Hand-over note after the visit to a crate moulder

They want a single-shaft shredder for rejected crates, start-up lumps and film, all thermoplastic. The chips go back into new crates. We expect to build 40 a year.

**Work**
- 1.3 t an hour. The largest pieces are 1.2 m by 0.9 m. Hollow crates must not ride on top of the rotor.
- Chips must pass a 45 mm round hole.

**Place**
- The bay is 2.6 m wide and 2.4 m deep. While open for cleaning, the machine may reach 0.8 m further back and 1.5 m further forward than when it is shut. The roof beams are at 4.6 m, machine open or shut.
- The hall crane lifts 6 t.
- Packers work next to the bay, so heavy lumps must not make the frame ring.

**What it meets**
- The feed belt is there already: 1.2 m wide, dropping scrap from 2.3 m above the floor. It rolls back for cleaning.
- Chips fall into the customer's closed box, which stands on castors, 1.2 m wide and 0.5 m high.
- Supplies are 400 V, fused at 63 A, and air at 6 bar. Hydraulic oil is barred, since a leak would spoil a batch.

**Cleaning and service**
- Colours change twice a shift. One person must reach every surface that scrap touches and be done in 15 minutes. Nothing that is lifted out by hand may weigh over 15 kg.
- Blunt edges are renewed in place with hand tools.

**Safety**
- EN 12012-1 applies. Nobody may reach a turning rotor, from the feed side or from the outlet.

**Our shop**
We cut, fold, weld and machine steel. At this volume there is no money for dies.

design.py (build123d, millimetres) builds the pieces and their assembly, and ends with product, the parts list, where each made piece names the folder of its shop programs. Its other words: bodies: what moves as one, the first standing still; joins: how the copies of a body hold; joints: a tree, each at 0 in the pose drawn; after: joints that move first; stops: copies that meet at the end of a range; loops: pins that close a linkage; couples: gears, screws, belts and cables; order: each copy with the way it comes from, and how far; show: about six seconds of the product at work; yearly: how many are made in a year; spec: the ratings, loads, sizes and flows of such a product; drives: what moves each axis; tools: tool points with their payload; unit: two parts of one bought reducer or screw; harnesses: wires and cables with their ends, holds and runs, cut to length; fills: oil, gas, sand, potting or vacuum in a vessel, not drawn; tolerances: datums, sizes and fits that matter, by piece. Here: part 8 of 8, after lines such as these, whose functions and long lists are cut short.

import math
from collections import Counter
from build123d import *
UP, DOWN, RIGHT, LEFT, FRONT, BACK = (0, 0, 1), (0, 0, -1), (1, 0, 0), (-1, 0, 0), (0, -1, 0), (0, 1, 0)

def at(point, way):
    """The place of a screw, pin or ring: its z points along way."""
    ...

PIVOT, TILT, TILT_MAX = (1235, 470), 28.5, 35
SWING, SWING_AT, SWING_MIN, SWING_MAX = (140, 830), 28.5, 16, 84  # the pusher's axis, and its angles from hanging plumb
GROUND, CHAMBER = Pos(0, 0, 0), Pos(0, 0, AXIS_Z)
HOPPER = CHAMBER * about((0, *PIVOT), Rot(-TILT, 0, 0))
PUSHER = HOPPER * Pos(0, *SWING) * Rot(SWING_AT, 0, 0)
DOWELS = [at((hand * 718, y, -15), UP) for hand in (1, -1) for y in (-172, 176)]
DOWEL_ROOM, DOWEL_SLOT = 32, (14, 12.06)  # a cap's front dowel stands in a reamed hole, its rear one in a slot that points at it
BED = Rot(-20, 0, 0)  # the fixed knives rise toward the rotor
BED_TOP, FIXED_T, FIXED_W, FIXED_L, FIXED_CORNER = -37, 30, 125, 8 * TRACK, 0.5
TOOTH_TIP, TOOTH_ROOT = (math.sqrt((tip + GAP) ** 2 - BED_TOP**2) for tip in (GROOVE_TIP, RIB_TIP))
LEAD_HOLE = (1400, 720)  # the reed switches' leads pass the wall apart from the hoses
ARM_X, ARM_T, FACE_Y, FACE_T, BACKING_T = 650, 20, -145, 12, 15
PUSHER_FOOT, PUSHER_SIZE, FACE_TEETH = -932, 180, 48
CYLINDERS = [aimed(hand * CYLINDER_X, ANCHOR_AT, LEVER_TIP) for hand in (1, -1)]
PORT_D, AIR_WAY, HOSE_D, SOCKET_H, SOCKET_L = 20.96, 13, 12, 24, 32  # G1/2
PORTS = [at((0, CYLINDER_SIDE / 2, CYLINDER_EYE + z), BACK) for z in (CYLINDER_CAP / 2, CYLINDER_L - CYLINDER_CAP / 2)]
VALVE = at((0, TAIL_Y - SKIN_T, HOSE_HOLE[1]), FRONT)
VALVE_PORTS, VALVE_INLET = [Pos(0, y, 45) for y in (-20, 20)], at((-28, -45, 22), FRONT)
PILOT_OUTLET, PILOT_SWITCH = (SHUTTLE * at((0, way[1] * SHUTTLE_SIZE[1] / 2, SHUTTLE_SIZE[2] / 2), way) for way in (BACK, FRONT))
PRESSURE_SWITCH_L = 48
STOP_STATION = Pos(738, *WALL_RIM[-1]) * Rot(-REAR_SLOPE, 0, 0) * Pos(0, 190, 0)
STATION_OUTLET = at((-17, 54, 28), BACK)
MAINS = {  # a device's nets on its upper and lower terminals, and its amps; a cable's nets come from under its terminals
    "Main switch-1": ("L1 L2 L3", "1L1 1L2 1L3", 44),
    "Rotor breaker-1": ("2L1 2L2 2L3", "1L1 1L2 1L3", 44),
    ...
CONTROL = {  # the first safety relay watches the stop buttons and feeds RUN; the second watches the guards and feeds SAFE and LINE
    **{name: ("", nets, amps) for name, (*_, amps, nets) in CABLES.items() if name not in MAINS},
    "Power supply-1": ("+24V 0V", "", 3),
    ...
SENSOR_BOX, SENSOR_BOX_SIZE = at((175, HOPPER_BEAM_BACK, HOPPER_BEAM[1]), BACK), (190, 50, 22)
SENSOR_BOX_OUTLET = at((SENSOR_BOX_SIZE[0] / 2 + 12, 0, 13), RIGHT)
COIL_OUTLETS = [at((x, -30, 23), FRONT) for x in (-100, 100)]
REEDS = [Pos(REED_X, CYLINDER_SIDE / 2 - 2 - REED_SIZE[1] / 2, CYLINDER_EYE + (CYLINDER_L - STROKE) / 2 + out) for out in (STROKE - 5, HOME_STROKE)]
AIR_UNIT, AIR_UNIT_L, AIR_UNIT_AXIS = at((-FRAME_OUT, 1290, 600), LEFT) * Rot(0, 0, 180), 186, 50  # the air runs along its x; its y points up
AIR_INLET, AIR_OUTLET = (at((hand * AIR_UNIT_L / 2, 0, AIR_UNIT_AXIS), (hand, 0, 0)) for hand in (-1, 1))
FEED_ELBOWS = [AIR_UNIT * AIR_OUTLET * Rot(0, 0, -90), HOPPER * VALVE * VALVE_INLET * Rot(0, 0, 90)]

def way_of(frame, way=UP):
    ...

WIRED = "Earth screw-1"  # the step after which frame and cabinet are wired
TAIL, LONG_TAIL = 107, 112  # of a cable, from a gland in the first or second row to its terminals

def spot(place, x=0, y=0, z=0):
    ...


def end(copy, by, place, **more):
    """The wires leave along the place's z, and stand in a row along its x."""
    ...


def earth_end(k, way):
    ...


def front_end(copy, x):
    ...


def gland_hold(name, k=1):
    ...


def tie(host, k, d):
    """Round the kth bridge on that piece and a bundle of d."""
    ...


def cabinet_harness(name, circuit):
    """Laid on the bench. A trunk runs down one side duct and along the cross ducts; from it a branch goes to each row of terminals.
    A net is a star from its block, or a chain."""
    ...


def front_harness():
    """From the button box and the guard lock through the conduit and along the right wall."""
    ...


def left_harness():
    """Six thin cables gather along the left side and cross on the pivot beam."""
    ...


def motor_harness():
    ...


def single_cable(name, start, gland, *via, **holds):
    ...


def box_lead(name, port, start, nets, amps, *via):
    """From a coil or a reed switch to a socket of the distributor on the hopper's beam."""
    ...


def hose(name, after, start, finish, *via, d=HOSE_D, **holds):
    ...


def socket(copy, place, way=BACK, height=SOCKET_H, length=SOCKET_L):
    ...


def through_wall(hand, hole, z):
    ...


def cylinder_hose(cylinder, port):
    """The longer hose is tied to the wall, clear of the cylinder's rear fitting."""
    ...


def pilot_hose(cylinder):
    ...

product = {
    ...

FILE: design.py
    # Supplies: 400 V, 3 phases, 44 A from the works (fused there at 63 A), on 4 x 16 to the main switch; 24 V, 5 A from the power supply; air at 6 bar.
    # Rotor motor: 41 A, rotor breaker, line contactor, reversing contactors, current relay, 4 x 10. Jack: 2 A, branch breaker, jack starter, 4 x 1.5.
    # Both stop buttons lie in series on the first safety relay, which frees the jack starter; guard lock, chute sensor and hopper sensor on the second, which frees rotor and air.
    # That relay drops the line contactor itself, and the reversing pair through the controller. The reset runs through their mirror contacts, so a welded contactor bars the next start.
    # The controller reads buttons, door sensor, end switches, reed switches, pressure switch and current relay, and drives reversing pair, jack starter, valves, lamp and, through the standstill monitor, the lock's coil.
    # The door's top reaches over the hopper's seal bar, so the jack runs only while its button is held and the door sensor reports the door wide open.
    # With both coils off, or the air dumped, both ends of the cylinders vent, and springs clamp the rods, so the pusher stays where it is without stored air. Either line frees the rods when it is fed.
    # The controller opens the guard lock and runs the jack only after the pressure switch has reported both lines empty for 10 s, in which the cylinders bleed through their flow controls.
    # Each stroke ends at its reed switch, or after 6 s if a lump stalls it.
    # A normal stop first runs the pusher to its lowest place; a start begins with a return stroke, through the soft-start valve.
    "harnesses": [
        single_cable("Supply", {"by": "open", "at": [330, 1560, 1200], "out": list(FRONT)}, gland_hold("Supply gland"), 305, "g", TAIL),
        cabinet_harness("Cabinet control", CONTROL), cabinet_harness("Cabinet mains", MAINS),
        {"name": "Control bond", "after": "Side duct cover-1", "ends": {"block": front_end("Distribution block-2", 15), "earth": front_end("Earth block-1", 10)}, "runs": [["block", 240, "earth"]],
         "wires": [["0V>PE", "block.1", "earth.1", "2.5 mm2 green-yellow"]]},
        front_harness(), left_harness(), motor_harness(),
        single_cable("Stop station", end("Stop station-1", "lead", CHAMBER * STOP_STATION * STATION_OUTLET), gland_hold("Small gland", 3), 305, "g", LONG_TAIL),
        single_cable("Hopper", end("Sensor box-1", "lead", HOPPER * SENSOR_BOX * SENSOR_BOX_OUTLET), gland_hold("Small gland", 4), 102, "t", 640, "g", TAIL, t=tie("Hopper beam-1", 1, 8)),
        {"name": "Hopper bond", "after": "Gear plate screw-1", "ends": {"frame": earth_end(3, BACK), "hopper": earth_end(4, way_of(HOPPER, BACK))}, "runs": [["frame", 465, "hopper"]],
         "wires": [["PE", "frame.1", "hopper.1", "10 mm2 green-yellow flex"]]},
        box_lead("Pressure switch", 1, end("Pressure switch-1", "lead", HOPPER * VALVE * PILOT_SWITCH * Pos(0, 0, PRESSURE_SWITCH_L)), [("+24V", "1", "brown"), ("VENTED", "4", "black")], 0.01, 285),
        *[box_lead(f"{net.title()} coil", k + 2, end("Air valve-1", "lead", HOPPER * VALVE * COIL_OUTLETS[k]), [(net, "4", "black"), ("0V", "3", "blue")], 0.13, length)
          for k, (net, length) in enumerate((("PUSH", 435), ("RETURN", 320)))],
        *[box_lead(f"Reed switch {k + 1}", k + 4, end(f"Reed switch-{k + 1}", "lead", CYLINDERS[0] * REEDS[k] * at((0, 8, -15), DOWN)), [("+24V", "1", "brown"), (net, "4", "black")], 0.01,
                   length, *through_wall(1, LEAD_HOLE, 4 - 8 * k)[::-1]) for k, (net, length) in enumerate((("PUSHER_OUT", 1225), ("PUSHER_HOME", 880)))],
        hose("Feed hose", WIRED, *[socket(f"Feed elbow-{k}", elbow) for k, elbow in enumerate(FEED_ELBOWS, 1)], 725, [-720, 1100, 780], "t1", 570, "t2", 435,
             t1=tie("Pivot beam-1", 5, HOSE_D), t2=tie("Hopper beam-1", 0, HOSE_D)),
        *[cylinder_hose(cylinder, port) for cylinder in (0, 1) for port in (0, 1)], *map(pilot_hose, (0, 1)),
    ],
    "tolerances": {name: {"features": [{"at": spot(dowel, x=hand * DOWEL_SLOT[1] / 2, z=DOWEL_ROOM - 8), "place": 0.02} for hand in (1, -1)]}  # the flanks of the dowel's slot
                   for name, dowel in zip(("Right cap", "Left cap"), DOWELS[1::2])},
    "fills": [{"in": "Gearbox-1", "of": "mineral oil", "litres": 12}],
    "spec": {
        "grams": 5200000,
        "volts": 400,
        "watts": 23000,
        "size": [2280, None, None],
        "mates": [["Air service unit-1", "G1/2 port", spot(AIR_UNIT * AIR_INLET), way_of(AIR_UNIT * AIR_INLET)]],
        "flows": [{"of": "air", "bar": 6, "bore": 7, "in": spot(start, z=-12), "out": spot(finish, z=-12)} for start, finish in (
            (AIR_UNIT * AIR_INLET, HOPPER * VALVE * VALVE_INLET), *[(HOPPER * VALVE * outlet, cylinder * port) for cylinder in CYLINDERS for outlet, port in zip(VALVE_PORTS, PORTS)])],
        "work": [{"drive": "right cylinder stroke", "by": "fluid", "out": "pusher", "travel": SWING_MAX - SWING_MIN, "newtons": 3800000, "rated": 14700},
                 {"drive": "jack stroke", "by": "motor", "out": "tilt", "travel": TILT_MAX, "newtons": 11000000, "rated": 25000}],
        "loads": [{"joint": "rotor", "newton_metres": 3300}, {"on": "Fixed knife-3", "newtons": 22000, "way": way_of(BED, DOWN), "at": spot(CHAMBER * BED, 0, TOOTH_TIP + 2, BED_TOP)},
                  {"on": "Pusher face-1", "newtons": 5000, "way": way_of(PUSHER, BACK), "at": spot(PUSHER, 0, FACE_Y, PUSHER_FOOT + PUSHER_SIZE / 2)}],
    },
}
